We want to sell a ten-inch quadcopter for pilots who film and survey a long way from where they stand. They fly it through goggles and already own a radio, camera and video gear, so it ships without those and without a battery. It should lift 4 kg of survey or cinema kit under the body. With only a light camera it should hover for at least 20 minutes on a six-cell, 8 Ah pack (about 1.1 kg, XT60 plug) strapped on top. Fully loaded, it still needs about twice its own weight in lift for short bursts. Aim for 1.1 kg without the battery.

With the propellers turning it has to stay inside 650 x 650 mm, and without the battery it must slide into a case pocket 75 mm deep. It must take a 19 mm micro camera on M2 side screws, a video transmitter up to 36 mm square on a 20 x 20 mm pattern with an SMA aerial socket, and the receiver's dipole aerial. Keep the electronics on the usual 30.5 mm pattern and the propellers on 5 mm shafts, so people can swap in what they like. They will crash it, so a broken arm has to come off in the field without opening the body. It flies outdoors in dry weather.

We're a consumer brand and have it built under contract, 10,000 a year. Price it as a middle-range product: sensible, not bare-bones. The contractor is a metalworking and moulding shop that also assembles circuit boards. They don't stock or cut carbon-fibre sheet, so don't plan on it.

---

**What 4 kg does to a ten-inch aircraft**

I allow 1.3 kg for the aircraft, 1.1 kg for the battery and 4 kg of payload. That is 6.4 kg, or 63 N, so each of four rotors holds nearly 16 N in hover. Twice the weight in bursts means nearly 32 N per rotor, and I size the structure for 40 N.

The hardest case for the battery's seat is full thrust with no payload. Then 160 N acts on 2.4 kg, and the 1.1 kg pack presses with 160/2.4 x 1.1 = 73 N.

**Four rotors in a wide X**

The motors sit 427 mm apart on the diagonal. A square X would put them 302 mm apart each way, leaving 48 mm between the front discs. With arms at 55 degrees to the body the spacing is 271 mm lengthwise and 330 mm across. The front discs are then 76 mm apart, which keeps them further out of the camera's view. The price is a gap of only 17 mm between front and rear tips. Over the discs the aircraft measures 525 x 584 mm.

The battery lies on top and the payload hangs underneath, so both stay near the middle. The boards lie between two decks 35 mm apart.

**Arms that come off, without carbon**

A one-piece frame plate has fewer joints, but one bent arm scraps it. I use four separate arms, clamped by their roots between a 3 mm clamp plate and the 3 mm bottom plate. Each has two M3 screws and an open slot round one of the boards' screws. Take out the two, slacken the third, and the arm draws out along its length, all from below. One arm shape serves all four corners, because two lie turned over.

Carbon laminate is ruled out by the contractor. Glass-epoxy sheet, at about 20 GPa, would let an arm of the same size rise three and a half times as far as aluminium, which keeps it to about 2 mm under full thrust. At the outer root screw the moment is 40 N x 161 mm = 6.4 N m. The section is 20.6 mm wide less a 3.2 mm hole and 6 mm thick, so it carries 61 MPa. A 5 mm arm would carry 88 MPa and rise 1.7 times as far. The arms are 7075-T6, which bends later in a crash than 6061; the plates are 6061-T6.

**Rotors turned directly by their motors**

The motor is an outrunner with a 31 x 15 mm stator, wound for 900 rpm per volt. At 22.2 V it reaches 19,980 rpm unloaded, so the 14,300 rpm that the propeller wants at full thrust needs no gears. At 900 rpm per volt it gives 0.0106 N m per ampere, so 60 A makes 0.64 N m. I estimate 37 N of lift for that. A laden hover needs about 0.64 x 63/148 = 0.27 N m, against 0.4 N m lasting.

Lift pulls on the propeller nut, runs down the shaft to an end screw and shim, and enters the lower of two 5 x 11 x 5 mm bearings. Its static rating is about 280 N, against 40 N. A wave washer under the shaft's collar takes up the end play. Friction on a serrated seat turns the propeller.

The propeller has three blades, 254 mm across with 127 mm pitch, moulded in glass-filled nylon in two hands.

**Camera, aerials and payload**

Two upright plates stand 20 mm apart at the nose and hold the camera by its side screws. Upright slots set its height and tilt. At the tail, a soft TPU mount grips the two rear posts and carries the SMA socket and the dipole. The 20 x 20 mm pattern for the video transmitter lies just ahead of it.

The payload's carrier bolts to four M3 press nuts in the clamp plate, on 4 mm spacers that clear the 3 mm screw heads. Two slots take a 16 mm strap for light loads.

**How each family is made**

- Bottom, clamp and top plates and the arms are drilled and routed from sheet in one set-up, so every outline has rounded inside corners. Slots for square tabs get relief at their corners.
- The camera plates, 20,000 a year, are cut in one stroke of a compound die.
- Posts, shafts, bells, flux rings and motor bases are turned; bells and bases are then milled.
- Propellers and the aerial mount are injection moulded, with draft.
- The battery pad is die-cut from self-adhesive rubber.
- The two circuit boards are assembled by the contractor.
- Stators, magnets, bearings, connectors and fasteners are bought.

**Power, boards and wires**

The four-channel speed controller lies lowest, on silicone grommets. A soft 3.5 mm thermal pad leads its heat into the deck. The flight controller sits above it, joined by an eight-wire harness. Both use the 30.5 mm pattern.

Two 12 AWG leads run from the XT60 plug, tied to the top plate so that a tug doesn't reach the solder. Three 18 AWG wires go to each motor through a plug tied to the arm, so an arm comes away with its motor. There is no fuse, because a blown one would drop the aircraft; pulling the plug isolates everything.

**Assembly and service**

1. Press the nuts into the plates, then stack clamp plate, arms and bottom plate and screw them together with the posts.
2. Build each motor and screw it to its arm from below.
3. Fit the thermal pad, boards and capacitor, then join and tie the arm plugs.
4. Slide the aerial mount down the rear posts, stand the camera plates in their slots and screw on the top plate.
5. Tie the battery leads and stick the pad down. Propellers go on last.

To change an arm, cut its tie, part its plug and work from below.

**Check against the brief**

- Footprint: met, 525 x 584 mm inside 650 x 650.
- Height without battery: met, 63 mm from screw heads to shaft ends inside 75, video aerial off.
- Mass: missed. Motors and propellers come to about 570 g, arms 280, plates, pad and mount 190, posts and screws 70, boards 45, plugs 45 and wires 90. That is about 1.29 kg; carbon would save some 190 g, but those arms and plates would have to be bought in ready cut, at a price still to be quoted.
- 4 kg payload: to be tested. Hover torque is within the motors' lasting rating, and the pack gives about 50 A of the plug's 60 A.
- Twice the laden weight in bursts: to be tested. I estimate 148/63 = 2.3, but the battery plug allows that for only about a second. Even twice takes about 50 x 2^1.5 = 141 A, above the ten-second limit. How long must a burst last? Ten seconds needs a bigger plug than the XT60.
- 20 minutes with a light camera: to be tested. At 2.6 kg the current falls to about 50 x (2.6/6.4)^1.5 = 13 A, so 80% of 8 Ah lasts about 30 minutes.
- Camera, aerials, 30.5 mm boards and 5 mm shafts: met. The camera's bay is 20 mm wide with 2.2 mm slots; the aerials' holes are 6.5 and 2.8 mm.
- Transmitter: not shown. A 36 mm square clears the capacitor by 80 - 18 - 61 = 1 mm; check the longest can, and move the pattern back if it touches.
- Arm change without opening the body: met, two screws out and one slackened, all from below.
- Battery on top: partly shown. The XT60 plug and a 170 x 40 mm pad are drawn; the strap isn't, and its hold has to be worked out.
- Dry outdoor use: not shown. The motors are open to dust, with a 0.25 mm air gap; run a sample in dust, and screen the bell's windows if grit jams them.
- Middle-range price: not costed; parts, tooling and assembly need quotes before release.

The weakest link is the battery plug. It bears 60 A lasting, 120 A for ten seconds and 240 A for one, so full thrust is a one-second reserve and a laden aircraft has little to spare for a long climb. The flight controller reads the current and must hold it to those limits, or a stick held at full could melt the plug in flight; this has to be proved on the bench, at full load and on a low pack. At 20 V the laden hover's 50 A becomes 50 x 22.2/20 = 56 A, and if it passed 60 A the limit itself would make the aircraft sink. Fully laden, 80% of the pack lasts under eight minutes. There are no legs, so a payload carrier needs its own feet. The speed controller's cooling also needs a first sample: an estimated 28 W at rated torque through 1.5 K/W means a rise of 42 K.

Is 1.29 kg light enough for you, or should we buy in a carbon frame? Carbon spreads heat far worse than aluminium, so with that frame the speed controller would need another way to cool, and 1.29 - 0.19 = 1.10 kg leaves no weight for it. The model that follows is still all aluminium, so the frame's release waits for your answer. The current limit is software and alters no part, but no aircraft should be sold until it has passed its test.

design.py (build123d, millimetres) builds the pieces and their assembly, and ends with product, the parts list, where each made piece names the folder of its shop programs. Its other words: bodies: what moves as one, the first standing still; joins: how the copies of a body hold; joints: a tree, each at 0 in the pose drawn; cables: drawn only; order: each copy with the way it comes from, and how far; show: about six seconds of the product at work; carries: the load of its use; yearly: how many are made in a year; spec: the ratings, loads, sizes and flows of such a product; drives: what moves each axis; tools: tool points with their payload; balances: it walks, flies, swims or balances; tolerances: datums, sizes and fits that matter, by piece. Part 1 of 2:

FILE: design.py
"""10: ten-inch long-range FPV quadcopter, base version. The nose points to -x."""
import functools
import math

from build123d import *


# ---------------------------------------------------------------- layout
WHEELBASE = 427
ARM_ANGLE = 55  # to the body's long axis
MID_POST = (32, 17)  # each arm's centre line runs through a middle post
NOSE_POST_X, TAIL_POST_X, END_POST_Y = -93, 110, 15.5
POST_D, POST_H, POST_CHAMFER = 5, 35, 0.2
POST_THREAD, POST_DRILLED = 9, 12
M3, M3_PITCH, M3_TAP_DRILL, M3_CLEAR = 3, 0.5, 2.5, 3.2
CAP_HEAD_H = 3  # ISO 4762 M3: the aircraft stands on these heads

# ---------------------------------------------------------------- frame
# At 40 N of thrust an arm carries 60 MPa at its outer bolt and its motor rises 2 mm; it rings at about 55 Hz.
ARM_ALLOY, PLATE_ALLOY = "aluminium 7075-T6", "aluminium 6061-T6"
CLAMP_T = 3
ARM_T, BOTTOM_T, TOP_T, CAMERA_T, PAD_T = 6, 3, 2, 2, 3
Z_CLAMP = CAP_HEAD_H
Z_ARM = Z_CLAMP + CLAMP_T
Z_BOTTOM = Z_ARM + ARM_T
Z_DECK = Z_BOTTOM + BOTTOM_T
Z_TOP = Z_DECK + POST_H
Z_PAD = Z_TOP + TOP_T

ARM_W, ARM_ROOT_W, ARM_PAD_W, ARM_TIP_W = 17, 22, 26, 12
ARM_TAPER_END, ARM_FLARE, ARM_PAD_L, ARM_TIP = 60, 26, 18, 24
ARM_BOLT_AT = 20  # along the arm from the middle post
ARM_ROOT_X, ARM_ROOT_GAP = 10, 0.4
ARM_SLOT_W = 4.2  # open slot round the stack screw, so that an arm draws out
SHAFT_CLEAR_D = 8
WAIST_Y, BOTTOM_Y, TOP_Y = 22.5, 19.5, 22
EAR_R, EAR_NOTCH = 4, 6
LOBE_L, LOBE_END_W, FLARE_X = 27, 11, 68
CLAMP_X = 45
PAYLOAD_X, PAYLOAD_Y = 39, 16  # four M3 press nuts between the arms' roots, for the payload's carrier
STRAP_SLOT, STRAP_Y = (20, 3.4), 8.5  # for a 16 mm strap round the payload
PRESS_NUT_HOLE = 4.2  # press nut M3
WINDOW_R = 3
BOTTOM_WINDOWS = [(-82, -56, 12), (84, 101, 9)]  # from x, to x, width
VIDEO_X, VIDEO_PITCH = 80, 20  # 20 x 20 pattern for a video transmitter up to 36 mm square
TOP_WINDOWS = [(-77, -69, 13), (-59, -39, 19), (-26, 24, 19), (36, 76, 19)]
TOP_SHOULDER_X = (-84, 99)
TAIL_TIP, TAIL_NOTCH_X, TAIL_NOTCH_W = (120, 9), 104, 12
LEAD_TIE_X, LEAD_TIE_HOLE_Y = 80.5, 5.1  # under the pad: the battery leads are tied here, and swing up through the tail's notch
PAD_L, PAD_W, PAD_R = 170, 40, 4
PAD_WINDOWS = [(-77, -39, 19), (-26, 24, 19), (36, 76, 19)]
PAD_NOTCH_W = 7

CAMERA_BAY = 20  # for a 19 mm micro camera
CAMERA_NOSE_X, CAMERA_FOOT_X, CAMERA_BACK_X = -93, -89, -64.5  # the nose passes inside the post, and shields the lens
CAMERA_NOSE_Z, CAMERA_NOSE_R = (11, 30), 8  # heights over the deck
CAMERA_NIP = 0.04  # the shoulders stand so much over the posts, and the top plate clamps them
TAB_X, TAB_W, TAB_PLAY, TAB_SUNK, TAB_RELIEF_D = -77, 10, 0.2, 0.2, 2.2
TAB_NOTCH, DIE_R = (3.5, 2.2), 1  # beside each tab, so that the shoulders seat clear of the die's radius
CAMERA_WINDOW = (-75.5, 8.5, 16, 6)  # x, height over the deck, length, width
CAMERA_SLOT = (-88, 19.5, 15, 2.2)  # upright: the camera's M2 screws set its height and tilt

SLEEVE_D, SLEEVE_H = 8.8, 20
SLEEVE_BORE = 4.8  # stretches over the posts
MOUNT_PARTING, MOUNT_DRAFT = 5.8, 1  # the prongs leave the sleeves at this height
PRONG_L, PRONG_W, PRONG_TIP_R, PRONG_EDGE_R = 31, 6, 2.8, 2  # from the sleeve to the middle of the round end
PRONG_DROOP, PRONG_TAPER = 12, 3.5
PRONG_SLOT_AT, PRONG_SLOT = 13, (25, 2)
AERIAL_D = 2.8  # for the receiver's dipole
BRIDGE_X, BRIDGE_T, BRIDGE_H, SHELF_W, SHELF_T = -3.4, 2.5, 14, 14, 2.5
SMA_D, SMA_AT = 6.5, 5  # SMA bulkhead socket

# ---------------------------------------------------------------- motor 3115, 900 rpm/V; heights over the arm
MOTOR_D, MOTOR_H = 37.3, 51
MOTOR_PCD = 19  # four M3, the standard foot of this motor size
FOOT_H, FOOT_R, FOOT_HUB_R, FOOT_FILLET = 5, 3.3, 8.2, 2.5
STATOR_D, STATOR_H, STATOR_Z = 31, 15, 10
TUBE_D, TUBE_TOP, TUBE_SHOULDER_D, TUBE_STEP_D = 13.5, 26, 15, 9.6
BEARING_BORE, BEARING_D, BEARING_W = 5, 11, 5  # 685ZZ, clearance C3
BEARING_INNER_D, BEARING_OUTER_BORE = 6.9, 7.3  # balls and shields are left out
BEARING_Z = (2.5, TUBE_TOP - BEARING_W)
BEARING_PRESS = 0.015  # with retaining compound; the mean fit stays tight to 100 C
GLUE_PLAY, LEAD_IN = 0.04, 0.3
JOURNAL_PLAY = 0.006  # g5: the rotor slides out of its bearings when the end screw is off
TEETH, TOOTH_W, TOOTH_TIP, TOOTH_ARC, YOKE_D = 12, 2.8, 0.9, 24, 17  # a tooth carries 1.7 T
COIL_R, COIL_W, COIL_OVERHANG = (8.8, 14.2), (4.3, 7.1), 2.5  # inner and outer end
LINK_R, LINK_W, LINK_H = 11.3, 2, 1.2  # the ring of wires under the coils, where the leads end
POLES, MAGNET_ARC, AIR_GAP = 14, 18, 0.25
RING_Z, RING_H = 7, 20
RING_WALL = 1.7  # carries half a magnet's flux at 1.65 T
BELL_Z = STATOR_Z + STATOR_H  # the spigot's end stops the magnets
BELL_TOP, BELL_CHAMFER = 31, 0.6
BELL_WEB, BELL_BORE = 2.2, 32.2
SEAT_Z, SEAT_D, SEAT_CONE = 35, 14, 1.5
SEAT_CUTS, SEAT_CUT_DEPTH = 6, 0.3  # V-cuts across the seat, which bite the propeller's hub
SPOKES, SPOKE_W, VENT_R, VENT_CORNER = 5, 3, (9.3, 15.8), 1.6
SHAFT_D, SHAFT_PITCH, SHAFT_THREAD_L = 5, 0.8, 11  # M5 propeller shaft
SHAFT_SEAT_D, SHAFT_COLLAR_D = 5.5, 6.8
SHAFT_PRESS = 0.012  # light, with retaining compound; the propeller's nut clamps the bell on the collar
SHAFT_TAPPED, SHAFT_DRILLED = 6.5, 9
WAVE_BORE, WAVE_T, WAVE_H, WAVE_FREE, WAVES = 5.1, 0.12, 0.2, 0.6, 2  # under the collar: lifts the rotor against its shim, as thrust does
SHAFT_CENTRE_D, SHAFT_CHAMFER = 2, 0.6
SHIM_D, SHIM_T = 6, 0.5  # DIN 988 3 x 6 x 0.5
SHRINK_X, SHRINK_W, SHRINK_H, SHRINK_WALL = (20, 34), 9, 3.8, 0.5

# ---------------------------------------------------------------- propeller 10 x 5 x 3
PROP_D, PROP_PITCH, BLADES = 254, 127, 3
HUB_D, HUB_H, HUB_BORE, HUB_DRAFT = 19, 9, 5.1, 1
NUT_SEAT_D, NUT_SEAT_Z = 14.5, 8  # the nut sits in a recess, inside the hub's rim
HUB_POCKETS, HUB_POCKET_D, HUB_POCKET_R, HUB_POCKET_H = 6, 2.8, 5.8, 5.5
ROOT_ANGLE, ROOT_R = 24, 28  # inside this radius the blade twists back toward flat
ROOT_FILLET, ROOT_ARC, EDGE_LAND = 1.5, 112, 0.5
UPPER_SHARE = 1  # of the thickness over the chord: a flat-bottomed, cambered section
BLADE = [  # radius, leading edge, trailing edge, height of the leading edge, thickness
    (6, 6.5, -6.5, 2.9, 5), (17, 7.6, -7.2, 4.1, 4.8), (28, 9.2, -8.6, 5.8, 4.1), (39, 10.4, -9.4, 6.4, 3.4),
    (50, 10.8, -8.9, 6.5, 3), (61, 11, -8.1, 6.5, 2.7), (72, 10.8, -7.2, 6.6, 2.3), (83, 10.2, -6.3, 6.6, 2),
    (94, 9.1, -5.4, 6.6, 1.7), (105, 7.6, -4.5, 6.5, 1.5), (116, 5.6, -3.6, 6.4, 1.2), (123, 3.7, -3, 6.3, 1),
    (PROP_D / 2, 0.8, -2.6, 6, 0.9)]
NUT_AF, NUT_HEX_H, NUT_H, NUT_FLANGE_D, NUT_FLANGE_T = 8, 4.6, 7.1, 11.8, 1.1  # DIN 6926 M5

# name, side of x, side of y, turn seen from above (1 is anticlockwise), first blade's angle
ROTORS = [("front left", -1, -1, -1, 109), ("front right", -1, 1, 1, -1), ("rear right", 1, 1, -1, 65), ("rear left", 1, -1, 1, 67)]

# ---------------------------------------------------------------- electrics
STACK_PITCH, STACK_HOLE_D, STACK_SCREW_L, BOARD_T, BOARD_R = 30.5, 4, 35, 1.6, 3  # the standard 30.5 mm stack
ESC_L, ESC_W, ESC_TAB_L, ESC_TAB_W = 52, 48, 5, 20
FC_W = 39
NUT_M3_H, PRESS_NUT_H = 2.4, 1.5
GROMMET_D, GROMMET_SHORT, GROMMET_LONG = 6, 2, 4.4
Z_GROMMET = Z_DECK + PRESS_NUT_H
Z_ESC = Z_GROMMET + GROMMET_SHORT
Z_FC = Z_ESC + BOARD_T + 2 * GROMMET_LONG
Z_STACK_NUT = Z_FC + BOARD_T + GROMMET_SHORT
PHASE_PAD_X, PHASE_PAD_Y = (3, 8.9, 14.8), 22
BATTERY_PAD, BATTERY_HOLE_D, PHASE_HOLE_D = (28, 6.6), 3.2, 1.5
GAP_PAD = (22, 40, Z_ESC - Z_DECK)  # leads the transistors' heat into the frame
CAP_D, CAP_L, CAP_X, CAP_LEAD_D, CAP_LEAD_PITCH = 12.6, 25, 36, 0.6, 5
CAP_HOLE_X, CAP_HOLE_D = 29, 0.9
CAP_LOOP_X, CAP_LOOP_H, CAP_BEND_R, CAP_LEAD_DOWN = 2.5, 4, 1.2, 3.4  # a loop in each lead lets the board move on its grommets
SOCKET_L, SOCKET_W, SOCKET_H = 4.3, 10, 2.9  # JST SH, 8 ways
HARNESS_WAYS, HARNESS_PITCH, HARNESS_PLUG_L = 8, 1, 2
ESC_SOCKET_X, FC_SOCKET_X = 0.8 - ESC_L / 2, 0.8 - FC_W / 2  # the mouths
PLUG_AT, PLUG_W, PLUG_H, PLUG_HALF_L, PLUG_CAP_L, PLUG_PITCH = 60, 19, 8, 7.5, 9, 5.6  # MR60
PLUG_WAIST, PLUG_NOSE_L, PLUG_WALL, PIN_D = 0.6, 6, 1.4, 3.5
TIE_W, TIE_T, TIE_HEAD = 2.5, 1, (4.7, 5, 3.6)
XT_AT, XT_L, XT_W, XT_H, XT_CAP_L, XT_PITCH = (132, 8, 35), 15, 8, 15.6, 9, 7.2  # XT60, standing on edge
PHASE_WIRE_D, BATTERY_WIRE_D, HARNESS_WIRE_D = 2.3, 4.2, 0.8  # 18, 12 and 28 AWG

# ---------------------------------------------------------------- worked out
COS, SIN = math.cos(math.radians(ARM_ANGLE)), math.sin(math.radians(ARM_ANGLE))
POST_ALONG, POST_ACROSS = MID_POST[0] * COS + MID_POST[1] * SIN, MID_POST[0] * SIN - MID_POST[1] * COS
ARM_L = math.sqrt((WHEELBASE / 2) ** 2 - POST_ACROSS ** 2) - POST_ALONG  # middle post to motor
RING_BORE = MOTOR_D - 2 * RING_WALL
COLLAR_Z = TUBE_TOP + WAVE_H
UP = (Align.CENTER, Align.CENTER, Align.MIN)
DOWN = (Align.CENTER, Align.CENTER, Align.MAX)


def on_arm(along, across=0.0):
    """A point of the rear right arm in the body's plan; across counts away from the body's middle."""
    return MID_POST[0] + along * COS + across * SIN, MID_POST[1] + along * SIN - across * COS


def in_arm(x, y):
    """The same point in the arm's own plan, whose origin is the middle post."""
    x, y = x - MID_POST[0], y - MID_POST[1]
    return x * COS + y * SIN, y * COS - x * SIN


def four(x, y):
    return [(sx * x, sy * y) for _, sx, sy, _, _ in ROTORS]


END_POSTS = [(x, s * END_POST_Y) for x in (NOSE_POST_X, TAIL_POST_X) for s in (-1, 1)]
MID_POSTS = four(*MID_POST)
ARM_BOLTS = four(*on_arm(ARM_BOLT_AT))
STACK = four(STACK_PITCH / 2, STACK_PITCH / 2)
MOTORS = four(*on_arm(ARM_L))
MOTOR_BOLTS = four(MOTOR_PCD / 2 / math.sqrt(2), MOTOR_PCD / 2 / math.sqrt(2))
TAB_SLOTS = [(TAB_X, s * (CAMERA_BAY + CAMERA_T) / 2) for s in (-1, 1)]
PAYLOAD_NUTS = [(-PAYLOAD_X, 0), (PAYLOAD_X, 0), (0, -PAYLOAD_Y), (0, PAYLOAD_Y)]
VIDEO_HOLES = [(VIDEO_X + x, y) for x, y in four(VIDEO_PITCH / 2, VIDEO_PITCH / 2)]


def outline(corners):
    """A face through corners (x, y, radius)."""
    with BuildSketch(mode=Mode.PRIVATE) as sketch:
        with BuildLine():
            Polyline([c[:2] for c in corners], close=True)
        make_face()
        for x, y, r in corners:
            if r:
                fillet(sketch.vertices().sort_by_distance((x, y, 0))[0], r)
    return sketch.sketch


def both_sides(half):
    return half + [(x, -y, r) for x, y, r in reversed(half)]


def both_ends(quarter):
    return [(-x, y, r) for x, y, r in reversed(quarter)] + quarter


def windows(rows):
    with BuildSketch(mode=Mode.PRIVATE) as sketch:
        for x0, x1, width in rows:
            with Locations(((x0 + x1) / 2, 0)):
                RectangleRounded(x1 - x0, width, WINDOW_R)
    return sketch.sketch


def tab_slots():
    """Square-ended slots for the camera plates' tabs; the cutter runs out sideways at each corner."""
    length, width = TAB_W + TAB_PLAY, CAMERA_T + TAB_PLAY
    with BuildSketch(mode=Mode.PRIVATE) as sketch:
        with Locations(TAB_SLOTS):
            Rectangle(length, width)
            with GridLocations(length - TAB_RELIEF_D, 1, 2, 1):
                SlotCenterToCenter(width, TAB_RELIEF_D, rotation=90)
    return sketch.sketch


def section(points):
    """Half a section (radius, height) to revolve about z."""
    with BuildSketch(Plane.XZ, mode=Mode.PRIVATE) as sketch:
        with BuildLine():
            Polyline(points, close=True)
        make_face()
    return sketch.sketch


def lobe():
    """The corners of a plate where it lies on an arm's root, from the waist round to the outer side."""
    half = ARM_ROOT_W / 2
    return [(*on_arm((WAIST_Y - MID_POST[1] - half * COS) / SIN, -half), 10), (*on_arm(ARM_BOLT_AT, -half + 0.5), 6),
            (*on_arm(LOBE_L, -LOBE_END_W / 2), 5), (*on_arm(LOBE_L, LOBE_END_W / 2), 5), (*on_arm(ARM_BOLT_AT + 1, half - 0.5), 4)]


# ================================================================ frame
def make_bottom_plate():
    middle = both_ends(lobe() + [(FLARE_X, BOTTOM_Y, 25)])
    nose, tail, inner = NOSE_POST_X - EAR_R, TAIL_POST_X + EAR_R, END_POST_Y - EAR_R
    half = [(NOSE_POST_X + EAR_NOTCH, EAR_NOTCH, 6), (nose, inner + 0.5, 3.5), (nose, BOTTOM_Y, 3.5), *middle,
            (tail, BOTTOM_Y, 3.5), (tail, inner + 0.5, 3.5), (TAIL_POST_X - EAR_R, EAR_NOTCH, 6)]
    with BuildPart() as plate:
        extrude(outline(both_sides(half)), BOTTOM_T, dir=(0, 0, 1))
        extrude(windows(BOTTOM_WINDOWS), BOTTOM_T, mode=Mode.SUBTRACT)
        extrude(tab_slots(), BOTTOM_T, mode=Mode.SUBTRACT)
        with Locations(END_POSTS + MID_POSTS + VIDEO_HOLES):
            Hole(M3_CLEAR / 2)
        with Locations(ARM_BOLTS + STACK):
            Hole(PRESS_NUT_HOLE / 2)
    return plate.part


def make_clamp_plate():  # under the arms' roots
    quarter = lobe() + [(CLAMP_X, END_POST_Y - EAR_R, 10)]
    with BuildPart() as plate:
        extrude(outline(both_sides(both_ends(quarter))), CLAMP_T, dir=(0, 0, 1))
        with BuildSketch():
            with GridLocations(1, 2 * STRAP_Y, 1, 2):
                SlotOverall(*STRAP_SLOT)
        extrude(amount=CLAMP_T, mode=Mode.SUBTRACT)
        with Locations(MID_POSTS + STACK + ARM_BOLTS):
            Hole(M3_CLEAR / 2)
        with Locations(PAYLOAD_NUTS):
            Hole(PRESS_NUT_HOLE / 2)
    return plate.part


def tie_recess():
    """The battery leads' tie lies flush in it."""
    with BuildSketch(mode=Mode.PRIVATE) as recess:
        with Locations((LEAD_TIE_X, 0)):
            SlotCenterToCenter(2 * LEAD_TIE_HOLE_Y, M3_CLEAR, rotation=90)
    return recess.sketch


def make_top_plate():
    nose, inner = NOSE_POST_X - EAR_R, END_POST_Y - EAR_R
    half = [(NOSE_POST_X + EAR_R, EAR_NOTCH + 2, 6), (nose, inner + 0.5, 3.5), (nose, BOTTOM_Y, 3.5), (NOSE_POST_X + EAR_R, BOTTOM_Y, 4),
            (TOP_SHOULDER_X[0], TOP_Y, 6), (TOP_SHOULDER_X[1], TOP_Y, 10), (TAIL_POST_X + EAR_R - 1, BOTTOM_Y, 4), (*TAIL_TIP, 2),
            (TAIL_TIP[0] - 4, TAIL_NOTCH_W / 2, 2), (TAIL_NOTCH_X, TAIL_NOTCH_W / 2, WINDOW_R)]
    with BuildPart() as plate:
        extrude(outline(both_sides(half)), TOP_T, dir=(0, 0, 1))
        extrude(windows(TOP_WINDOWS), TOP_T, mode=Mode.SUBTRACT)
        extrude(tab_slots(), TOP_T, mode=Mode.SUBTRACT)
        with Locations(END_POSTS + MID_POSTS + [(LEAD_TIE_X, s * LEAD_TIE_HOLE_Y) for s in (-1, 1)]):
            Hole(M3_CLEAR / 2)
        extrude(Plane.XY.offset(TOP_T) * tie_recess(), -TIE_T, mode=Mode.SUBTRACT)
    return plate.part


def make_arm():
    """Along x from the middle post. The roots meet on the body's centre line; two of the four arms lie turned over."""
    root, y0 = ARM_ROOT_W / 2, ARM_ROOT_GAP / 2
    stack_x, stack_y = in_arm(STACK_PITCH / 2, STACK_PITCH / 2)
    tip = both_sides([(ARM_TAPER_END, -ARM_W / 2, 200), (ARM_L - ARM_FLARE, -ARM_W / 2, 25), (ARM_L - ARM_PAD_L / 2, -ARM_PAD_W / 2, 8),
                      (ARM_L + ARM_PAD_L / 2, -ARM_PAD_W / 2, 8), (ARM_L + ARM_TIP, -ARM_TIP_W / 2, 5)])
    corners = [(*in_arm(ARM_ROOT_X, y0), 2), ((y0 - MID_POST[1] + root * COS) / SIN, -root, 3), (ARM_BOLT_AT / 2, -root, 100), *tip,
               ((WAIST_Y - MID_POST[1] - root * COS) / SIN, root, 10), (*in_arm(ARM_ROOT_X, WAIST_Y), 3)]
    with BuildPart() as arm:
        extrude(outline(corners), ARM_T, dir=(0, 0, 1))
        with BuildSketch():
            with Locations((stack_x - ARM_W / 2, stack_y)):
                SlotCenterToCenter(ARM_W, ARM_SLOT_W)
        extrude(amount=ARM_T, mode=Mode.SUBTRACT)
        mouth = [e for e in arm.edges().filter_by(Axis.Z) if abs(abs(e.center().Y - stack_y) - ARM_SLOT_W / 2) < 0.01 and e.center().X < stack_x - 1]
        fillet(mouth, 0.8)
        with Locations((0, 0), (ARM_BOLT_AT, 0), *[(ARM_L + x, y) for x, y in MOTOR_BOLTS]):
            Hole(M3_CLEAR / 2)
        with Locations((ARM_L, 0)):
            Hole(SHAFT_CLEAR_D / 2)
    return arm.part


def camera_outline():
    """The back and the front edge, each from the lower tab to the upper."""
    high, notch_l, notch_h = POST_H + CAMERA_NIP, *TAB_NOTCH

    def edge(side, shoulder_x, middle):
        x = TAB_X + side * TAB_W / 2
        low = [(x, TAB_SUNK - BOTTOM_T), (x, notch_h), (x + side * notch_l, 0), (shoulder_x, 0)]
        top = [(shoulder_x, high), (x + side * notch_l, high), (x, high - notch_h), (x, POST_H + TOP_T - TAB_SUNK)]
        return [(*c, DIE_R) for c in low] + middle + [(*c, DIE_R) for c in top]

    return edge(1, CAMERA_BACK_X, []) + edge(-1, CAMERA_FOOT_X, [(CAMERA_NOSE_X, z, CAMERA_NOSE_R) for z in CAMERA_NOSE_Z])[::-1]


def make_camera_plate():
    """Flat as it is cut: x as in the body, y the height over the deck."""
    with BuildPart() as plate:
        extrude(outline(camera_outline()), CAMERA_T, dir=(0, 0, 1))
        with BuildSketch():
            with Locations(CAMERA_WINDOW[:2]):
                SlotOverall(*CAMERA_WINDOW[2:])
            with Locations(CAMERA_SLOT[:2]):
                SlotOverall(*CAMERA_SLOT[2:], rotation=90)
        extrude(amount=CAMERA_T, mode=Mode.SUBTRACT)
    return plate.part


def make_post():
    with BuildPart() as post:
        Cylinder(POST_D / 2, POST_H, align=UP)
        chamfer(post.edges().filter_by(GeomType.CIRCLE), POST_CHAMFER)
        for end in (Plane.XY, Plane((0, 0, POST_H), z_dir=(0, 0, -1))):
            with Locations(end):
                Cylinder(M3 / 2, POST_THREAD, align=UP, mode=Mode.SUBTRACT)
                Cylinder(M3_TAP_DRILL / 2, POST_DRILLED, align=UP, mode=Mode.SUBTRACT)
    return post.part


def pad_outline():
    x, half = MID_POST[0], PAD_NOTCH_W / 2
    inner = MID_POST[1] - half
    quarter = [(x - half, PAD_W / 2, 1), (x - half, inner, 3), (x + half, inner, 3), (x + half, PAD_W / 2, 1), (PAD_L / 2, PAD_W / 2, PAD_R)]
    return both_sides(both_ends(quarter))


def make_battery_pad():
    with BuildPart() as pad:
        extrude(outline(pad_outline()), PAD_T, dir=(0, 0, 1))
        extrude(windows(PAD_WINDOWS), PAD_T, mode=Mode.SUBTRACT)
    return pad.part


def prong_places():
    """Where each prong leaves its sleeve, with x along the prong."""
    return [Pos(SLEEVE_D / 2, s * END_POST_Y, MOUNT_PARTING) * Rot(0, PRONG_DROOP, 0) for s in (-1, 1)]


def prong():
    """Along x: a slotted bar that tapers to a round end, with the aerial's hole across it."""
    taper, root = math.radians(PRONG_TAPER), -SLEEVE_D / 4
    x, z = PRONG_L + PRONG_TIP_R * math.sin(taper), PRONG_TIP_R * math.cos(taper)
    high = z + (x - root) * math.tan(taper)
    pull = Vector(0, 0, MOUNT_PARTING).rotate(Axis.Y, -PRONG_DROOP)
    with BuildPart(mode=Mode.PRIVATE) as bar:
        with BuildSketch(Plane.XZ):
            with BuildLine():
                Polyline((x, z), (root, high), (root, -high), (x, -z))
                ThreePointArc((x, -z), (PRONG_L + PRONG_TIP_R, 0), (x, z))
            make_face()
        extrude(amount=PRONG_W / 2, both=True)
        fillet([e for e in bar.edges() if abs(e.center().Y) > PRONG_W / 4 and e.center().X > 0], PRONG_EDGE_R)
        for side in (-1, 0, 1):
            with BuildSketch(Plane(Vector(PRONG_SLOT_AT, 0, 0) + pull * side)):
                SlotOverall(*(size + 2 * abs(side) * MOUNT_PARTING * math.tan(math.radians(MOUNT_DRAFT)) for size in PRONG_SLOT))
        loft(ruled=True, mode=Mode.SUBTRACT)
        with Locations(Plane.XZ * Pos(PRONG_L, 0)):
            Hole(AERIAL_D / 2)
    return bar.part


def make_antenna_mount():
    """Two sleeves that grip the tail posts, a bridge with a shelf for the video aerial's socket, and two drooping prongs for the receiver's dipole."""
    posts, parting = [(0, s * END_POST_Y) for s in (-1, 1)], Plane.XY.offset(MOUNT_PARTING)
    radius = lambda z: SLEEVE_D / 2 - abs(z - MOUNT_PARTING) * math.tan(math.radians(MOUNT_DRAFT))
    with BuildPart(mode=Mode.PRIVATE) as sleeve:
        revolve(section([(0, 0), *((radius(z), z) for z in (0, MOUNT_PARTING, SLEEVE_H)), (0, SLEEVE_H)]), Axis.Z)
    with BuildPart() as mount:
        with Locations(posts):
            add(sleeve.part)
        for height in (0, BRIDGE_H):
            with BuildSketch(parting):
                with Locations((BRIDGE_X, 0)):
                    SlotOverall(2 * END_POST_Y - BRIDGE_T, BRIDGE_T, rotation=90)
            extrude(amount=height - MOUNT_PARTING, taper=MOUNT_DRAFT)
        with BuildSketch(parting):
            with Locations(((SMA_AT + BRIDGE_X) / 2, 0)):
                Rectangle(SMA_AT - BRIDGE_X, SHELF_W)
            with Locations((SMA_AT, 0)):
                Circle(SHELF_W / 2)
                Circle(SMA_D / 2, mode=Mode.SUBTRACT)
        extrude(amount=SHELF_T)
        with Locations(prong_places()):
            add(prong())
        with Locations(posts):
            Hole(SLEEVE_BORE / 2)
    return mount.part


# ================================================================ motor
def foot_sketch():
    with BuildSketch(mode=Mode.PRIVATE) as foot:
        for angle in (45, -45):
            SlotCenterToCenter(MOTOR_PCD, 2 * FOOT_R, rotation=angle)
        Circle(FOOT_HUB_R)
        fillet([v for v in foot.vertices() if abs(math.hypot(v.X, v.Y) - FOOT_HUB_R) < 0.01 and min(abs(v.X), abs(v.Y)) > 0.1], FOOT_FILLET)
    return foot.sketch


def make_motor_base():
    seat, step, tube, c = (BEARING_D - BEARING_PRESS) / 2, TUBE_STEP_D / 2, (TUBE_D - GLUE_PLAY) / 2, LEAD_IN
    low, high = BEARING_Z[0] + BEARING_W, BEARING_Z[1]
    with BuildPart() as base:
        extrude(foot_sketch(), FOOT_H)
        revolve(section([(0, FOOT_H), (TUBE_SHOULDER_D / 2, FOOT_H), (TUBE_SHOULDER_D / 2, STATOR_Z), (tube, STATOR_Z), (tube, TUBE_TOP - c),
                         (tube - c, TUBE_TOP), (0, TUBE_TOP)]), Axis.Z)
        revolve(section([(0, 0), (seat + c, 0), (seat, c), (seat, low), (step, low), (step, high), (seat, high), (seat, TUBE_TOP - c),
                         (seat + c, TUBE_TOP), (0, TUBE_TOP)]), Axis.Z, mode=Mode.SUBTRACT)
        with Locations(MOTOR_BOLTS):
            Hole(M3 / 2)
    return base.part


def vent_sketch():
    """The five air windows between the bell's spokes."""
    with BuildSketch(mode=Mode.PRIVATE) as vents:
        Circle(VENT_R[1])
        Circle(VENT_R[0], mode=Mode.SUBTRACT)
        with PolarLocations(MOTOR_D / 4, SPOKES):
            Rectangle(MOTOR_D / 2, SPOKE_W, mode=Mode.SUBTRACT)
        fillet(vents.vertices(), VENT_CORNER)
    return vents.sketch


def make_motor_bell():
    r, spigot, bore, c = MOTOR_D / 2, (RING_BORE - GLUE_PLAY) / 2, SHAFT_SEAT_D / 2, LEAD_IN
    rim, web = RING_Z + RING_H, BELL_TOP - BELL_WEB
    with BuildPart() as bell:
        revolve(section([(bore + c, web), (BELL_BORE / 2, web), (BELL_BORE / 2, BELL_Z), (spigot - c, BELL_Z), (spigot, BELL_Z + c), (spigot, rim),
                         (r, rim), (r, BELL_TOP - BELL_CHAMFER), (r - BELL_CHAMFER, BELL_TOP), (SEAT_D / 2 + SEAT_CONE, BELL_TOP),
                         (SEAT_D / 2, BELL_TOP + SEAT_CONE), (SEAT_D / 2, SEAT_Z), (bore, SEAT_Z), (bore, web + c)]), Axis.Z)
        extrude(vent_sketch(), BELL_TOP, mode=Mode.SUBTRACT)
        top = bell.faces().filter_by(Plane.XY).filter_by(lambda f: abs(f.center().Z - BELL_TOP) < 0.01)[0]
        chamfer([e for w in top.inner_wires() if len(w.edges()) > 2 for e in w.edges()], BELL_CHAMFER)
        side = SEAT_CUT_DEPTH * math.sqrt(2)
        with Locations((0, 0, SEAT_Z)), PolarLocations(0, SEAT_CUTS, angular_range=180):
            Box(SEAT_D + 1, side, side, rotation=(45, 0, 0), mode=Mode.SUBTRACT)
    return bell.part


def make_flux_ring():
    with BuildPart() as ring:
        Cylinder(MOTOR_D / 2, RING_H, align=UP)
        Hole(RING_BORE / 2)
        chamfer(ring.edges().filter_by(GeomType.CIRCLE).filter_by(lambda e: e.radius < MOTOR_D / 2 - 0.1), LEAD_IN)
    return ring.part


def make_motor_shaft():
    journal, collar, seat, c = (BEARING_BORE - JOURNAL_PLAY) / 2, SHAFT_COLLAR_D / 2, (SHAFT_SEAT_D + SHAFT_PRESS) / 2, LEAD_IN
    end, web, stud = BEARING_Z[0], BELL_TOP - BELL_WEB, SHAFT_D / 2
    with BuildPart() as shaft:
        revolve(section([(0, end), (journal - c, end), (journal, end + c), (journal, COLLAR_Z), (collar, COLLAR_Z), (collar, web), (seat, web),
                         (seat, SEAT_Z - 1), (stud, SEAT_Z - 0.5), (stud, MOTOR_H - SHAFT_CHAMFER), (stud - SHAFT_CHAMFER, MOTOR_H), (SHAFT_CENTRE_D / 2, MOTOR_H),
                         (0, MOTOR_H - SHAFT_CENTRE_D / 2 * math.sqrt(3))]), Axis.Z)
        with Locations((0, 0, end)):
            Cylinder(M3 / 2, SHAFT_TAPPED, align=UP, mode=Mode.SUBTRACT)
            Cylinder(M3_TAP_DRILL / 2, SHAFT_DRILLED, align=UP, mode=Mode.SUBTRACT)
    return shaft.part


def make_magnet():
    with BuildPart() as magnet:
        inner, outer = STATOR_D / 2 + AIR_GAP, (RING_BORE - GLUE_PLAY) / 2
        revolve(section([(inner, 0), (outer, 0), (outer, STATOR_H), (inner, STATOR_H)]), Axis.Z, MAGNET_ARC)
    return magnet.part


def make_stator_core():
    with BuildPart() as core:
        with BuildSketch():
            Circle(STATOR_D / 2)
            Circle(STATOR_D / 2 - TOOTH_TIP, mode=Mode.SUBTRACT)
            with PolarLocations(STATOR_D / 2, TEETH, 180 / TEETH):
                Rectangle(4 * TOOTH_TIP, math.radians(360 / TEETH - TOOTH_ARC) * STATOR_D / 2, mode=Mode.SUBTRACT)
            with PolarLocations((STATOR_D - TOOTH_TIP) / 4, TEETH):
                Rectangle((STATOR_D - TOOTH_TIP) / 2, TOOTH_W)
            Circle(YOKE_D / 2)
            Circle(TUBE_D / 2, mode=Mode.SUBTRACT)
        extrude(amount=STATOR_H)
    return core.part


def make_winding():
    """Twelve coils in the order AabBCcaABbcC, with the ring of their crossing wires underneath."""
    with BuildPart(mode=Mode.PRIVATE) as coil:
        for r, width in zip(COIL_R, COIL_W):
            with BuildSketch(Plane.YZ.offset(r)):
                with Locations((0, STATOR_H / 2)):
                    RectangleRounded(width, STATOR_H + 2 * COIL_OVERHANG, 0.42 * width)
        loft(ruled=True)
        Box(STATOR_D, TOOTH_W, STATOR_H, align=UP, mode=Mode.SUBTRACT)
    with BuildPart() as winding:
        with PolarLocations(0, TEETH):
            add(coil.part)
        with BuildSketch(Plane.XZ):
            with Locations((LINK_R, -COIL_OVERHANG)):
                Rectangle(LINK_W, LINK_H)
        revolve(axis=Axis.Z)
    return winding.part


def ring(outside, bore, height):
    with BuildPart() as part:
        Cylinder(outside / 2, height, align=UP)
        Hole(bore / 2)
    return part.part


def make_bearing_inner():
    return ring(BEARING_INNER_D, BEARING_BORE, BEARING_W)


def make_bearing_outer():
    return ring(BEARING_D, BEARING_OUTER_BORE, BEARING_W)


def make_shim():
    return ring(SHIM_D, M3, SHIM_T)


def wave_edge(diameter):
    rise, turns = (WAVE_H - WAVE_T) / 2, [math.radians(a) for a in range(0, 360, 10)]
    return Edge.make_spline([(diameter / 2 * math.cos(a), diameter / 2 * math.sin(a), rise + rise * math.cos(WAVES * a)) for a in turns], periodic=True)


def make_wave_washer():
    """Drawn at its working height."""
    with BuildPart() as washer:
        extrude(Face.make_surface_from_curves(wave_edge(WAVE_BORE), wave_edge(SHAFT_COLLAR_D)), WAVE_T, dir=(0, 0, 1))
    return washer.part


def make_lead_sleeve():
    """Shrink sleeve round the three leads where they leave the motor."""
    with BuildPart() as sleeve:
        with BuildSketch(Plane.YZ.offset(-SHRINK_X[1])):
            with Locations((0, SHRINK_H / 2)):
                RectangleRounded(SHRINK_W, SHRINK_H, 1.5)
                RectangleRounded(SHRINK_W - 2 * SHRINK_WALL, SHRINK_H - 2 * SHRINK_WALL, 1, mode=Mode.SUBTRACT)
        extrude(amount=SHRINK_X[1] - SHRINK_X[0])
    return sleeve.part


# ================================================================ propellers
def chord_line(row):
    """Leading and trailing edge of a blade's section, at the propeller's pitch."""
    r, lead, trail, high, _ = row
    slope = min(PROP_PITCH / (2 * math.pi * r), math.tan(math.radians(ROOT_ANGLE)) * min(r / ROOT_R, 1))
    return Vector(r, lead, high), Vector(r, trail, high - (lead - trail) * slope)


def airfoil(row):
    lead, trail = chord_line(row)
    sides = []
    for way, share in ((1, UPPER_SHARE), (-1, 1 - UPPER_SHARE)):
        land, bulge = Vector(0, 0, way * EDGE_LAND / 2), Vector(0, 0, way * share * (row[4] - EDGE_LAND))
        sides.append([lead + (trail - lead) * u + land + bulge * k for u, k in ((0, 0), (0.04, 1.4), (0.45, 1.25), (1, 0))])
    upper, lower = sides
    return Face(Wire([Edge.make_bezier(*upper), Edge.make_line(upper[-1], lower[-1]), Edge.make_bezier(*lower[::-1]), Edge.make_line(lower[0], upper[0])]))


@functools.cache
def make_propeller_ccw():
    """At full speed and thrust a blade carries 41 to 46 MPa, evenly from its root to half its length."""
    top, bore, c = HUB_D / 2 - HUB_H * math.tan(math.radians(HUB_DRAFT)), HUB_BORE / 2, LEAD_IN
    hub = section([(bore + c, 0), (HUB_D / 2, 0), (top, HUB_H), (NUT_SEAT_D / 2 + c, HUB_H), (NUT_SEAT_D / 2, NUT_SEAT_Z), (bore, NUT_SEAT_Z), (bore, c)])
    with BuildPart(mode=Mode.PRIVATE) as blade:  # blended into the piece of the hub that it stands on
        revolve(Rot(0, 0, -ROOT_ARC / 2) * hub, Axis.Z, ROOT_ARC)
        loft([airfoil(row) for row in BLADE])
        fillet(blade.edges(Select.NEW), ROOT_FILLET)
    with BuildPart() as propeller:
        revolve(Rot(0, 0, 180) * hub, Axis.Z)
        with PolarLocations(0, BLADES):
            add(blade.part)
        with PolarLocations(HUB_POCKET_R, HUB_POCKETS, 180 / HUB_POCKETS):
            Cone(HUB_POCKET_D / 2, HUB_POCKET_D / 2 - 0.1, HUB_POCKET_H, align=UP, mode=Mode.SUBTRACT)
    return propeller.part


def make_propeller_cw():
    with BuildPart() as propeller:
        add(make_propeller_ccw())
        mirror(about=Plane.XZ, mode=Mode.REPLACE)
    return propeller.part


def make_propeller_nut():
    with BuildPart() as nut:
        with BuildSketch():
            RegularPolygon(NUT_AF / 2, 6, major_radius=False)
        extrude(amount=NUT_HEX_H)
        collar = NUT_AF / 2 - 0.2
        revolve(section([(0, 0), (NUT_FLANGE_D / 2, 0), (NUT_FLANGE_D / 2, NUT_FLANGE_T), (collar, 2 * NUT_FLANGE_T), (collar, NUT_H - 0.6),
                         (collar - 0.6, NUT_H), (0, NUT_H)]), Axis.Z)
        Hole(SHAFT_D / 2)
    return nut.part


# ================================================================ electrics
def esc_outline():
    x, y, tab = ESC_L / 2, ESC_W / 2, ESC_TAB_W / 2
    return both_sides([(-x, y, BOARD_R), (x, y, BOARD_R), (x, tab, 1), (x + ESC_TAB_L, tab, 2)])


def fc_outline():
    return both_sides(both_ends([(FC_W / 2, FC_W / 2, BOARD_R)]))


def board(corners):
    with BuildPart() as part:
        extrude(outline(corners), BOARD_T, dir=(0, 0, 1))
        with Locations(STACK):
            Hole(STACK_HOLE_D / 2)
    return part.part


def make_esc_board():
    with BuildPart() as esc:
        add(board(esc_outline()))
        with Locations([(BATTERY_PAD[0], s * BATTERY_PAD[1]) for s in (-1, 1)]):
            Hole(BATTERY_HOLE_D / 2)
        with Locations([p for x in PHASE_PAD_X for p in four(x, PHASE_PAD_Y)]):
            Hole(PHASE_HOLE_D / 2)
        with Locations([(CAP_HOLE_X, s * CAP_LEAD_PITCH / 2) for s in (-1, 1)]):
            Hole(CAP_HOLE_D / 2)
    return esc.part


def make_flight_controller():
    return board(fc_outline())


def make_grommet():
    """The board's underside lies at z = 0; the long end points up."""
    r, neck, top, c = GROMMET_D / 2, STACK_HOLE_D / 2, BOARD_T + GROMMET_LONG, 0.5
    with BuildPart() as grommet:
        revolve(section([(M3 / 2 + 0.05, -GROMMET_SHORT), (r - c, -GROMMET_SHORT), (r, c - GROMMET_SHORT), (r, 0), (neck, 0), (neck, BOARD_T),
                         (r, BOARD_T), (r, top - c), (r - c, top), (M3 / 2 + 0.05, top)]), Axis.Z)
    return grommet.part


def make_gap_pad():
    with BuildPart() as pad:
        Box(*GAP_PAD, align=UP)
    return pad.part


def make_capacitor():
    """Lies along x from its seal; the leads arch over and down through the board."""
    hole = CAP_HOLE_X - CAP_X
    with BuildPart() as capacitor:
        with Locations(Plane.YZ):
            Cylinder(CAP_D / 2, CAP_L, align=UP)
        fillet(capacitor.edges().filter_by(GeomType.CIRCLE), 0.8)
        with Locations(Plane.YZ.offset(2.5)):
            Torus(CAP_D / 2 + 0.3, 0.8, mode=Mode.SUBTRACT)
        for y in (-CAP_LEAD_PITCH / 2, CAP_LEAD_PITCH / 2):
            with BuildLine() as lead:
                FilletPolyline((0, y, 0), (-CAP_LOOP_X, y, 0), (-CAP_LOOP_X, y, CAP_LOOP_H), (hole, y, CAP_LOOP_H), (hole, y, -CAP_LEAD_DOWN), radius=CAP_BEND_R)
            with BuildSketch(Plane.YZ):
                with Locations((y, 0)):
                    Circle(CAP_LEAD_D / 2)
            sweep(path=lead.line)
    return capacitor.part


def make_harness_socket():
    """Its mouth is at x = 0 and faces -x."""
    with BuildPart() as socket:
        Box(SOCKET_L, SOCKET_W, SOCKET_H, align=(Align.MIN, Align.CENTER, Align.MIN))
        with Locations((0, 0, SOCKET_H / 2)):
            Box(SOCKET_L - 1.3, SOCKET_W - 1.2, SOCKET_H - 1, align=(Align.MIN, Align.CENTER, Align.CENTER), mode=Mode.SUBTRACT)
    return socket.part


def make_harness_plug():
    with BuildPart() as plug:
        with Locations((0, 0, SOCKET_H / 2)):
            Box(SOCKET_L - 1.3, SOCKET_W - 1.2, SOCKET_H - 1, align=(Align.MIN, Align.CENTER, Align.CENTER))
            Box(HARNESS_PLUG_L, SOCKET_W, SOCKET_H - 0.4, align=(Align.MAX, Align.CENTER, Align.CENTER))
        with BuildSketch(Plane.YZ.offset(-HARNESS_PLUG_L)):
            with Locations((0, SOCKET_H / 2)), GridLocations(HARNESS_PITCH, 1, HARNESS_WAYS, 1):
                Rectangle(HARNESS_WIRE_D, 1.2)
        extrude(amount=1, mode=Mode.SUBTRACT)
    return plug.part


def plug_section(x, inset=0.0):
    with BuildSketch(Plane.YZ.offset(x), mode=Mode.PRIVATE) as sketch:
        with Locations((0, PLUG_H / 2)):
            RectangleRounded(PLUG_W - 2 * inset, PLUG_H - 2 * inset, 2.4 - inset)
    return sketch.sketch


def plug_poles(x, d):
    with BuildSketch(Plane.YZ.offset(x), mode=Mode.PRIVATE) as sketch:
        with Locations((0, PLUG_H / 2)), GridLocations(PLUG_PITCH, 1, 3, 1):
            Circle(d / 2)
    return sketch.sketch


def make_arm_socket():
    """The controller's half of an MR60 pair; the halves meet at x = 0."""
    with BuildPart() as socket:
        extrude(plug_section(-PLUG_HALF_L), PLUG_HALF_L - TIE_W / 2)
        extrude(plug_section(-TIE_W / 2, PLUG_WAIST), TIE_W / 2)
        extrude(plug_section(0, PLUG_WALL), PLUG_NOSE_L)
        extrude(plug_poles(0, PIN_D), PLUG_NOSE_L, mode=Mode.SUBTRACT)
    return socket.part


def make_arm_plug():
    with BuildPart() as plug:
        extrude(plug_section(0, PLUG_WAIST), TIE_W / 2)
        extrude(plug_section(TIE_W / 2), PLUG_HALF_L - TIE_W / 2)
        extrude(plug_section(0, PLUG_WALL), PLUG_NOSE_L, mode=Mode.SUBTRACT)
        extrude(plug_poles(0.5, PIN_D), PLUG_NOSE_L - 0.5)
    return plug.part


def make_plug_cap():
    """Covers the solder cups."""
    with BuildPart() as cap:
        extrude(plug_section(PLUG_HALF_L), PLUG_CAP_L)
        chamfer(cap.edges().group_by(Axis.X)[-1], 0.6)
        extrude(plug_section(PLUG_HALF_L, PLUG_WALL), PLUG_CAP_L - PLUG_WALL, mode=Mode.SUBTRACT)
        extrude(plug_poles(PLUG_HALF_L, PHASE_WIRE_D + 1.5), PLUG_CAP_L, mode=Mode.SUBTRACT)
    return cap.part


def make_cable_tie():
    """Drawn closed round an arm and the waist of its plug, with the head underneath; the arm's top is z = 0."""
    width, top = PLUG_W - 2 * PLUG_WAIST, PLUG_H - PLUG_WAIST
    loop = lambda out: Plane.YZ.offset(-TIE_W / 2) * outline([(s * (width / 2 + out), z, r + out) for s, z, r in (
        (1, -ARM_T - out, 0.3), (1, top + out, 2.4 - PLUG_WAIST), (-1, top + out, 2.4 - PLUG_WAIST), (-1, -ARM_T - out, 0.3))])
    with BuildPart() as tie:
        extrude(loop(TIE_T), TIE_W, dir=(1, 0, 0))
        extrude(loop(0), TIE_W, dir=(1, 0, 0), mode=Mode.SUBTRACT)
        with Locations((0, 0, -ARM_T)):
            Box(*TIE_HEAD, align=DOWN)
    return tie.part


def make_lead_tie():
    """Drawn closed through the top plate and round the two battery leads, which lie side by side under it; the plate's underside is z = 0."""
    d, top = BATTERY_WIRE_D, TOP_T - TIE_T
    loop = lambda out: Plane.YZ.offset(-TIE_W / 2) * outline([(s * (d + out), z, r + out) for s, z, r in (
        (1, -d - out, d / 2), (1, top + out, 0.3), (-1, top + out, 0.3), (-1, -d - out, d / 2))])
    with BuildPart() as tie:
        extrude(loop(TIE_T), TIE_W, dir=(1, 0, 0))
        extrude(loop(0), TIE_W, dir=(1, 0, 0), mode=Mode.SUBTRACT)
        with Locations((0, 0, -d)):
            Box(*TIE_HEAD, align=DOWN)
    return tie.part


def xt_section(x, inset=0.0):
    """Two cut corners key the plug."""
    w, h = XT_W / 2 - inset, XT_H / 2 - inset
    return Plane.YZ.offset(x) * outline([(w, h, 0.5), (-w, h, 0.5), (-w, 2.4 - h, 0.5), (2.4 - w, -h, 0.5), (w - 2.4, -h, 0.5), (w, 2.4 - h, 0.5)])


def xt_poles(x, d):
    with BuildSketch(Plane.YZ.offset(x), mode=Mode.PRIVATE) as sketch:
        with GridLocations(1, XT_PITCH, 1, 2):
            Circle(d / 2)
    return sketch.sketch


def make_battery_plug():
    with BuildPart() as plug:
        extrude(xt_section(0), XT_L, dir=(1, 0, 0))
        extrude(xt_section(XT_L / 2, 0.8), XT_L / 2, dir=(1, 0, 0), mode=Mode.SUBTRACT)
        extrude(xt_poles(XT_L / 2, PIN_D), XT_L / 2 - 1)
    return plug.part


def make_battery_plug_cap():
    with BuildPart() as cap:
        extrude(xt_section(-XT_CAP_L), XT_CAP_L, dir=(1, 0, 0))
        extrude(xt_section(1 - XT_CAP_L, 1), XT_CAP_L - 1, dir=(1, 0, 0), mode=Mode.SUBTRACT)
        extrude(xt_poles(-XT_CAP_L, BATTERY_WIRE_D + 1), 1, mode=Mode.SUBTRACT)
    return cap.part


# ================================================================ fasteners
def screw(length, head):
    """M3, with its origin under the head; head is the head's section."""
    with BuildPart() as part:
        revolve(head, Axis.Z)
        revolve(section([(0, 0), (M3 / 2, 0), (M3 / 2, 0.35 - length), (M3 / 2 - 0.35, -length), (0, -length)]), Axis.Z)
        high = part.part.bounding_box().max.Z
        with BuildSketch(Plane.XY.offset(high)):
            RegularPolygon(1.25 if high > 2 else 1, 6, major_radius=False)
        extrude(amount=-0.55 * high, mode=Mode.SUBTRACT)
    return part.part


def make_cap_screw(length):  # ISO 4762
    return screw(length, section([(0, 0), (2.75, 0), (2.75, CAP_HEAD_H - 0.3), (2.5, CAP_HEAD_H), (0, CAP_HEAD_H)]))


def make_button_screw(length):  # ISO 7380
    with BuildSketch(Plane.XZ, mode=Mode.PRIVATE) as head:
        with BuildLine():
            Polyline((1.2, 1.65), (0, 1.65), (0, 0), (2.85, 0), (2.85, 0.25))
            RadiusArc((2.85, 0.25), (1.2, 1.65), -3)
        make_face()
    return screw(length, head.sketch)


def make_lock_nut():  # ISO 10511
    with BuildPart() as nut:
        with BuildSketch():
            RegularPolygon(2.75, 6, major_radius=False)
        extrude(amount=NUT_M3_H)
        revolve(section([(0, 0), (2.75, 0), (3.2, 0.3), (3.2, NUT_M3_H - 0.3), (2.75, NUT_M3_H), (0, NUT_M3_H)]), Axis.Z, mode=Mode.INTERSECT)
        revolve(section([(0, NUT_M3_H), (2.6, NUT_M3_H), (2.6, 3.6), (2.2, 4), (0, 4)]), Axis.Z)
        Hole(M3 / 2)
    return nut.part


def make_press_nut():
    with BuildPart() as nut:
        Cylinder(3.15, PRESS_NUT_H, align=UP)
        Cylinder(PRESS_NUT_HOLE / 2, 0.9, align=DOWN)
        Hole(M3 / 2)
    return nut.part


# ================================================================ places
def arm_place(sx, sy, along=0.0, z=Z_BOTTOM):
    """On an arm's centre line, with x pointing out along the arm."""
    x, y = on_arm(along)
    return Pos(sx * x, sy * y, z) * Rot(0, 0, math.degrees(math.atan2(sy * SIN, sx * COS)))


def from_below(points, z):
    return [Pos(x, y, z) * Rot(180, 0, 0) for x, y in points]

SIDES = [(sx, sy) for _, sx, sy, _, _ in ROTORS]
ARM_PLACES = [arm_place(sx, sy, z=Z_ARM) if sx == sy else arm_place(sx, sy) * Rot(180, 0, 0) for sx, sy in SIDES]
MOTOR_PLACES = [arm_place(sx, sy, ARM_L) for sx, sy in SIDES]
PLUG_PLACES = [arm_place(sx, sy, PLUG_AT) for sx, sy in SIDES]
BELL_PLACES = [Pos(x, y, Z_BOTTOM) * Rot(0, 0, angle) for (x, y), angle in zip(MOTORS, (48, 0, 0, 12))]
PROP_PLACES = [Pos(x, y, Z_BOTTOM + SEAT_Z) * Rot(0, 0, row[4]) for (x, y), row in zip(MOTORS, ROTORS)]
SOCKET_PLACES = [Pos(ESC_SOCKET_X, 0, Z_ESC + BOARD_T), Pos(FC_SOCKET_X, 0, Z_FC + BOARD_T)]
GROMMET_PLACES = [Pos(x, y, Z_ESC) for x, y in STACK] + from_below(STACK, Z_FC + BOARD_T)

if __name__ == "__main__":
    arm, post, camera_plate = make_arm(), make_post(), make_camera_plate()
    base, bell, flux_ring, shaft, magnet = make_motor_base(), make_motor_bell(), make_flux_ring(), make_motor_shaft(), make_magnet()
    core, winding, sleeve, shim = make_stator_core(), make_winding(), make_lead_sleeve(), make_shim()
    inner_ring, outer_ring, propeller_nut = make_bearing_inner(), make_bearing_outer(), make_propeller_nut()
    cw, ccw = make_propeller_cw(), make_propeller_ccw()
    arm_socket, arm_plug, plug_cap, tie = make_arm_socket(), make_arm_plug(), make_plug_cap(), make_cable_tie()
    grommet, harness_socket, harness_plug = make_grommet(), make_harness_socket(), make_harness_plug()
    plate_screw, shaft_screw = make_button_screw(8), make_button_screw(6)
    motor_screw, arm_screw, post_screw, stack_screw = (make_cap_screw(length) for length in (10, 16, 20, STACK_SCREW_L))
    lock_nut, press_nut, wave_washer = make_lock_nut(), make_press_nut(), make_wave_washer()
    shaft_end = BEARING_Z[0] - SHIM_T
    assembly = Compound(children=[
        Pos(0, 0, Z_BOTTOM) * make_bottom_plate(),  # Bottom plate-1
        Pos(0, 0, Z_CLAMP) * make_clamp_plate(),  # Clamp plate-1
        Pos(0, 0, Z_TOP) * make_top_plate(),  # Top plate-1
        *[place * arm for place in ARM_PLACES],  # Arm
        *[Pos(0, y + CAMERA_T / 2, Z_DECK) * Rot(90, 0, 0) * camera_plate for _, y in TAB_SLOTS],  # Camera plate
        *[Pos(x, y, Z_DECK) * post for x, y in MID_POSTS + END_POSTS],  # Post
        Pos(0, 0, Z_PAD) * make_battery_pad(),  # Battery pad-1
        Pos(TAIL_POST_X, 0, Z_DECK) * make_antenna_mount(),  # Antenna mount-1
        *[Pos(x, y, Z_DECK) * press_nut for x, y in ARM_BOLTS + STACK],  # Press nut
        *[Pos(x, y, Z_ARM) * press_nut for x, y in PAYLOAD_NUTS],  # Press nut
        *[place * arm_screw for place in from_below(ARM_BOLTS, Z_CLAMP)],  # Arm screw, thread lock
        *[place * post_screw for place in from_below(MID_POSTS, Z_CLAMP)],  # Post screw, thread lock
        *[place * stack_screw for place in from_below(STACK, Z_CLAMP)],  # Stack screw, thread lock
        *[place * plate_screw for place in from_below(END_POSTS, Z_BOTTOM)],  # Plate screw, thread lock
        *[Pos(x, y, Z_PAD) * plate_screw for x, y in MID_POSTS + END_POSTS],  # Plate screw, thread lock
        *[place * base for place in MOTOR_PLACES],  # Motor base
        *[place * Pos(0, 0, STATOR_Z) * core for place in MOTOR_PLACES],  # Stator core
        *[place * Pos(0, 0, STATOR_Z) * winding for place in MOTOR_PLACES],  # Stator winding
        *[place * sleeve for place in MOTOR_PLACES],  # Lead sleeve
        *[place * Pos(0, 0, z) * outer_ring for place in MOTOR_PLACES for z in BEARING_Z],  # Bearing outer ring
        *[place * Pos(0, 0, z) * inner_ring for place in MOTOR_PLACES for z in BEARING_Z],  # Bearing inner ring
        *[place * below * motor_screw for place in MOTOR_PLACES for below in from_below(MOTOR_BOLTS, -ARM_T)],  # Motor screw, thread lock
        *[place * shaft for place in BELL_PLACES],  # Motor shaft
        *[place * bell for place in BELL_PLACES],  # Motor bell
        *[place * Pos(0, 0, RING_Z) * flux_ring for place in BELL_PLACES],  # Rotor flux ring
        *[place * Pos(0, 0, STATOR_Z) * Rot(0, 0, k * 360 / POLES) * magnet for place in BELL_PLACES for k in range(POLES)],  # Magnet
        *[place * Pos(0, 0, TUBE_TOP) * wave_washer for place in BELL_PLACES],  # Wave washer
        *[place * Pos(0, 0, shaft_end) * shim for place in BELL_PLACES],  # Shaft shim
        *[place * Pos(0, 0, shaft_end) * Rot(180, 0, 0) * shaft_screw for place in BELL_PLACES],  # Shaft screw, thread lock
        *[place * cw for place in PROP_PLACES[0::2]],  # Propeller CW
        *[place * ccw for place in PROP_PLACES[1::2]],  # Propeller CCW
        *[place * Pos(0, 0, NUT_SEAT_Z) * propeller_nut for place in PROP_PLACES],  # Propeller lock nut
        Pos(0, 0, Z_DECK) * make_gap_pad(),  # Thermal pad-1
        *[place * grommet for place in GROMMET_PLACES],  # Grommet
        Pos(0, 0, Z_ESC) * make_esc_board(),  # ESC board-1
        Pos(0, 0, Z_FC) * make_flight_controller(),  # Flight controller board-1
        *[Pos(x, y, Z_STACK_NUT) * lock_nut for x, y in STACK],  # Stack lock nut
        Pos(CAP_X, 0, Z_DECK + CAP_D / 2) * make_capacitor(),  # Capacitor-1
        *[place * harness_socket for place in SOCKET_PLACES],  # Harness socket
        *[place * harness_plug for place in SOCKET_PLACES],  # Harness plug
        *[place * arm_socket for place in PLUG_PLACES],  # Arm socket
        *[place * arm_plug for place in PLUG_PLACES],  # Arm plug
        *[place * Rot(0, 0, turn) * plug_cap for place in PLUG_PLACES for turn in (180, 0)],  # Plug cap
        *[place * tie for place in PLUG_PLACES],  # Cable tie
        Pos(LEAD_TIE_X, 0, Z_TOP) * make_lead_tie(),  # Lead tie-1
        Pos(*XT_AT) * make_battery_plug(),  # Battery plug-1
        Pos(*XT_AT) * make_battery_plug_cap(),  # Battery plug cap-1
    ])


# ================================================================ product
def copies(name, *numbers):
    return [f"{name}-{n}" for n in numbers]


def nth(name, motor, each):
    """The copies of a piece that belong to one motor (1 to 4)."""
    return copies(name, *range((motor - 1) * each + 1, motor * each + 1))


def cable(d, finish, points, headings):
    """A lead through points of the frame; headings gives its direction at some of them, by their place in the list."""
    points = [Vector(p) for p in points]
    ways = [(points[min(k + 1, len(points) - 1)] - points[max(k - 1, 0)]) for k in range(len(points))]
    for k, way in headings.items():
        ways[k] = Vector(way)
    short = lambda v: [round(c, 2) for c in v]
    return {"d": d, "finish": finish, "through": [["frame", short(p), short(w.normalized())] for p, w in zip(points, ways)]}


def phase_leads(name, sx, sy):
    """Three leads from the controller's pads, on which they are soldered lying flat, to the arm's socket, and three from the plug into the motor."""
    at = lambda along, across, z: (sx * on_arm(along, across)[0], sy * on_arm(along, across)[1], z)
    body = lambda x, y, z: (sx * x, sy * y, z)
    out, r = (sx * COS, sy * SIN, 0), PHASE_WIRE_D / 2
    z_pad, z_plug, z_sleeve = Z_ESC + BOARD_T + r, Z_BOTTOM + PLUG_H / 2, Z_BOTTOM + SHRINK_H / 2
    mouth, leads = PLUG_HALF_L + PLUG_CAP_L, []
    for pole, pad_x in zip((-1, 0, 1), PHASE_PAD_X):
        across = pole * PLUG_PITCH
        way = [body(pad_x + 8, PHASE_PAD_Y + 7 - 2 * pole, z_pad), at(ARM_BOLT_AT + 2, across * 0.7 - 1, Z_DECK + 6)]
        if (name, pole) == ("front left", -1):  # its spare length loops out beside the body
            way = [body(7, 32, z_pad), body(20, 44, Z_DECK + 3), body(36, 45, Z_DECK + 2)]
        if (name, pole) == ("rear left", 1):  # its spare length arches behind the post
            way = [body(26, 24, z_pad + 1), body(39, 22, z_pad + 3), body(50, 25, z_pad + 3), body(55, 35, Z_DECK + 5)]
        leads.append(cable(PHASE_WIRE_D, "black silicone", [body(pad_x, PHASE_PAD_Y, z_pad), *way, at(PLUG_AT - mouth, across, z_plug),
                                                            at(PLUG_AT - PLUG_HALF_L, across, z_plug)], {0: body(0.4, 1, 0), -1: out}))
        side = pole * (PHASE_WIRE_D + 0.25)
        leads.append(cable(PHASE_WIRE_D, "black silicone", [
            at(PLUG_AT + PLUG_HALF_L, across, z_plug), at(PLUG_AT + mouth + 1, across, z_plug), at(ARM_L * 0.64, side + 4.5 * sx * sy, z_sleeve + 4),
            at(ARM_L - SHRINK_X[1], side, z_sleeve), at(ARM_L - SHRINK_X[0], side, z_sleeve),
            at(ARM_L - LINK_R + 0.7, side, Z_BOTTOM + STATOR_Z - COIL_OVERHANG - LINK_H / 2)], {0: out, 3: out, 4: out, 5: (*out[:2], 1.5)}))
    return leads


def battery_lead(pole, finish):
    """Up out of its hole, over the capacitor and the video transmitter's bay to the tie, then free to the plug."""
    x, y, z = XT_AT
    r, z = BATTERY_WIRE_D / 2, z + pole * XT_PITCH / 2
    pad = (BATTERY_PAD[0], pole * BATTERY_PAD[1], Z_ESC + BOARD_T)
    way = [pad, (44, pole * BATTERY_PAD[1], 38), (LEAD_TIE_X, pole * r, Z_TOP - r), (x - XT_CAP_L, y, z), (x, y, z)]
    return cable(BATTERY_WIRE_D, finish, way, {0: ABOVE, 1: (1, 0, 0.25), **dict.fromkeys((2, 3, 4), (1, 0, 0))})
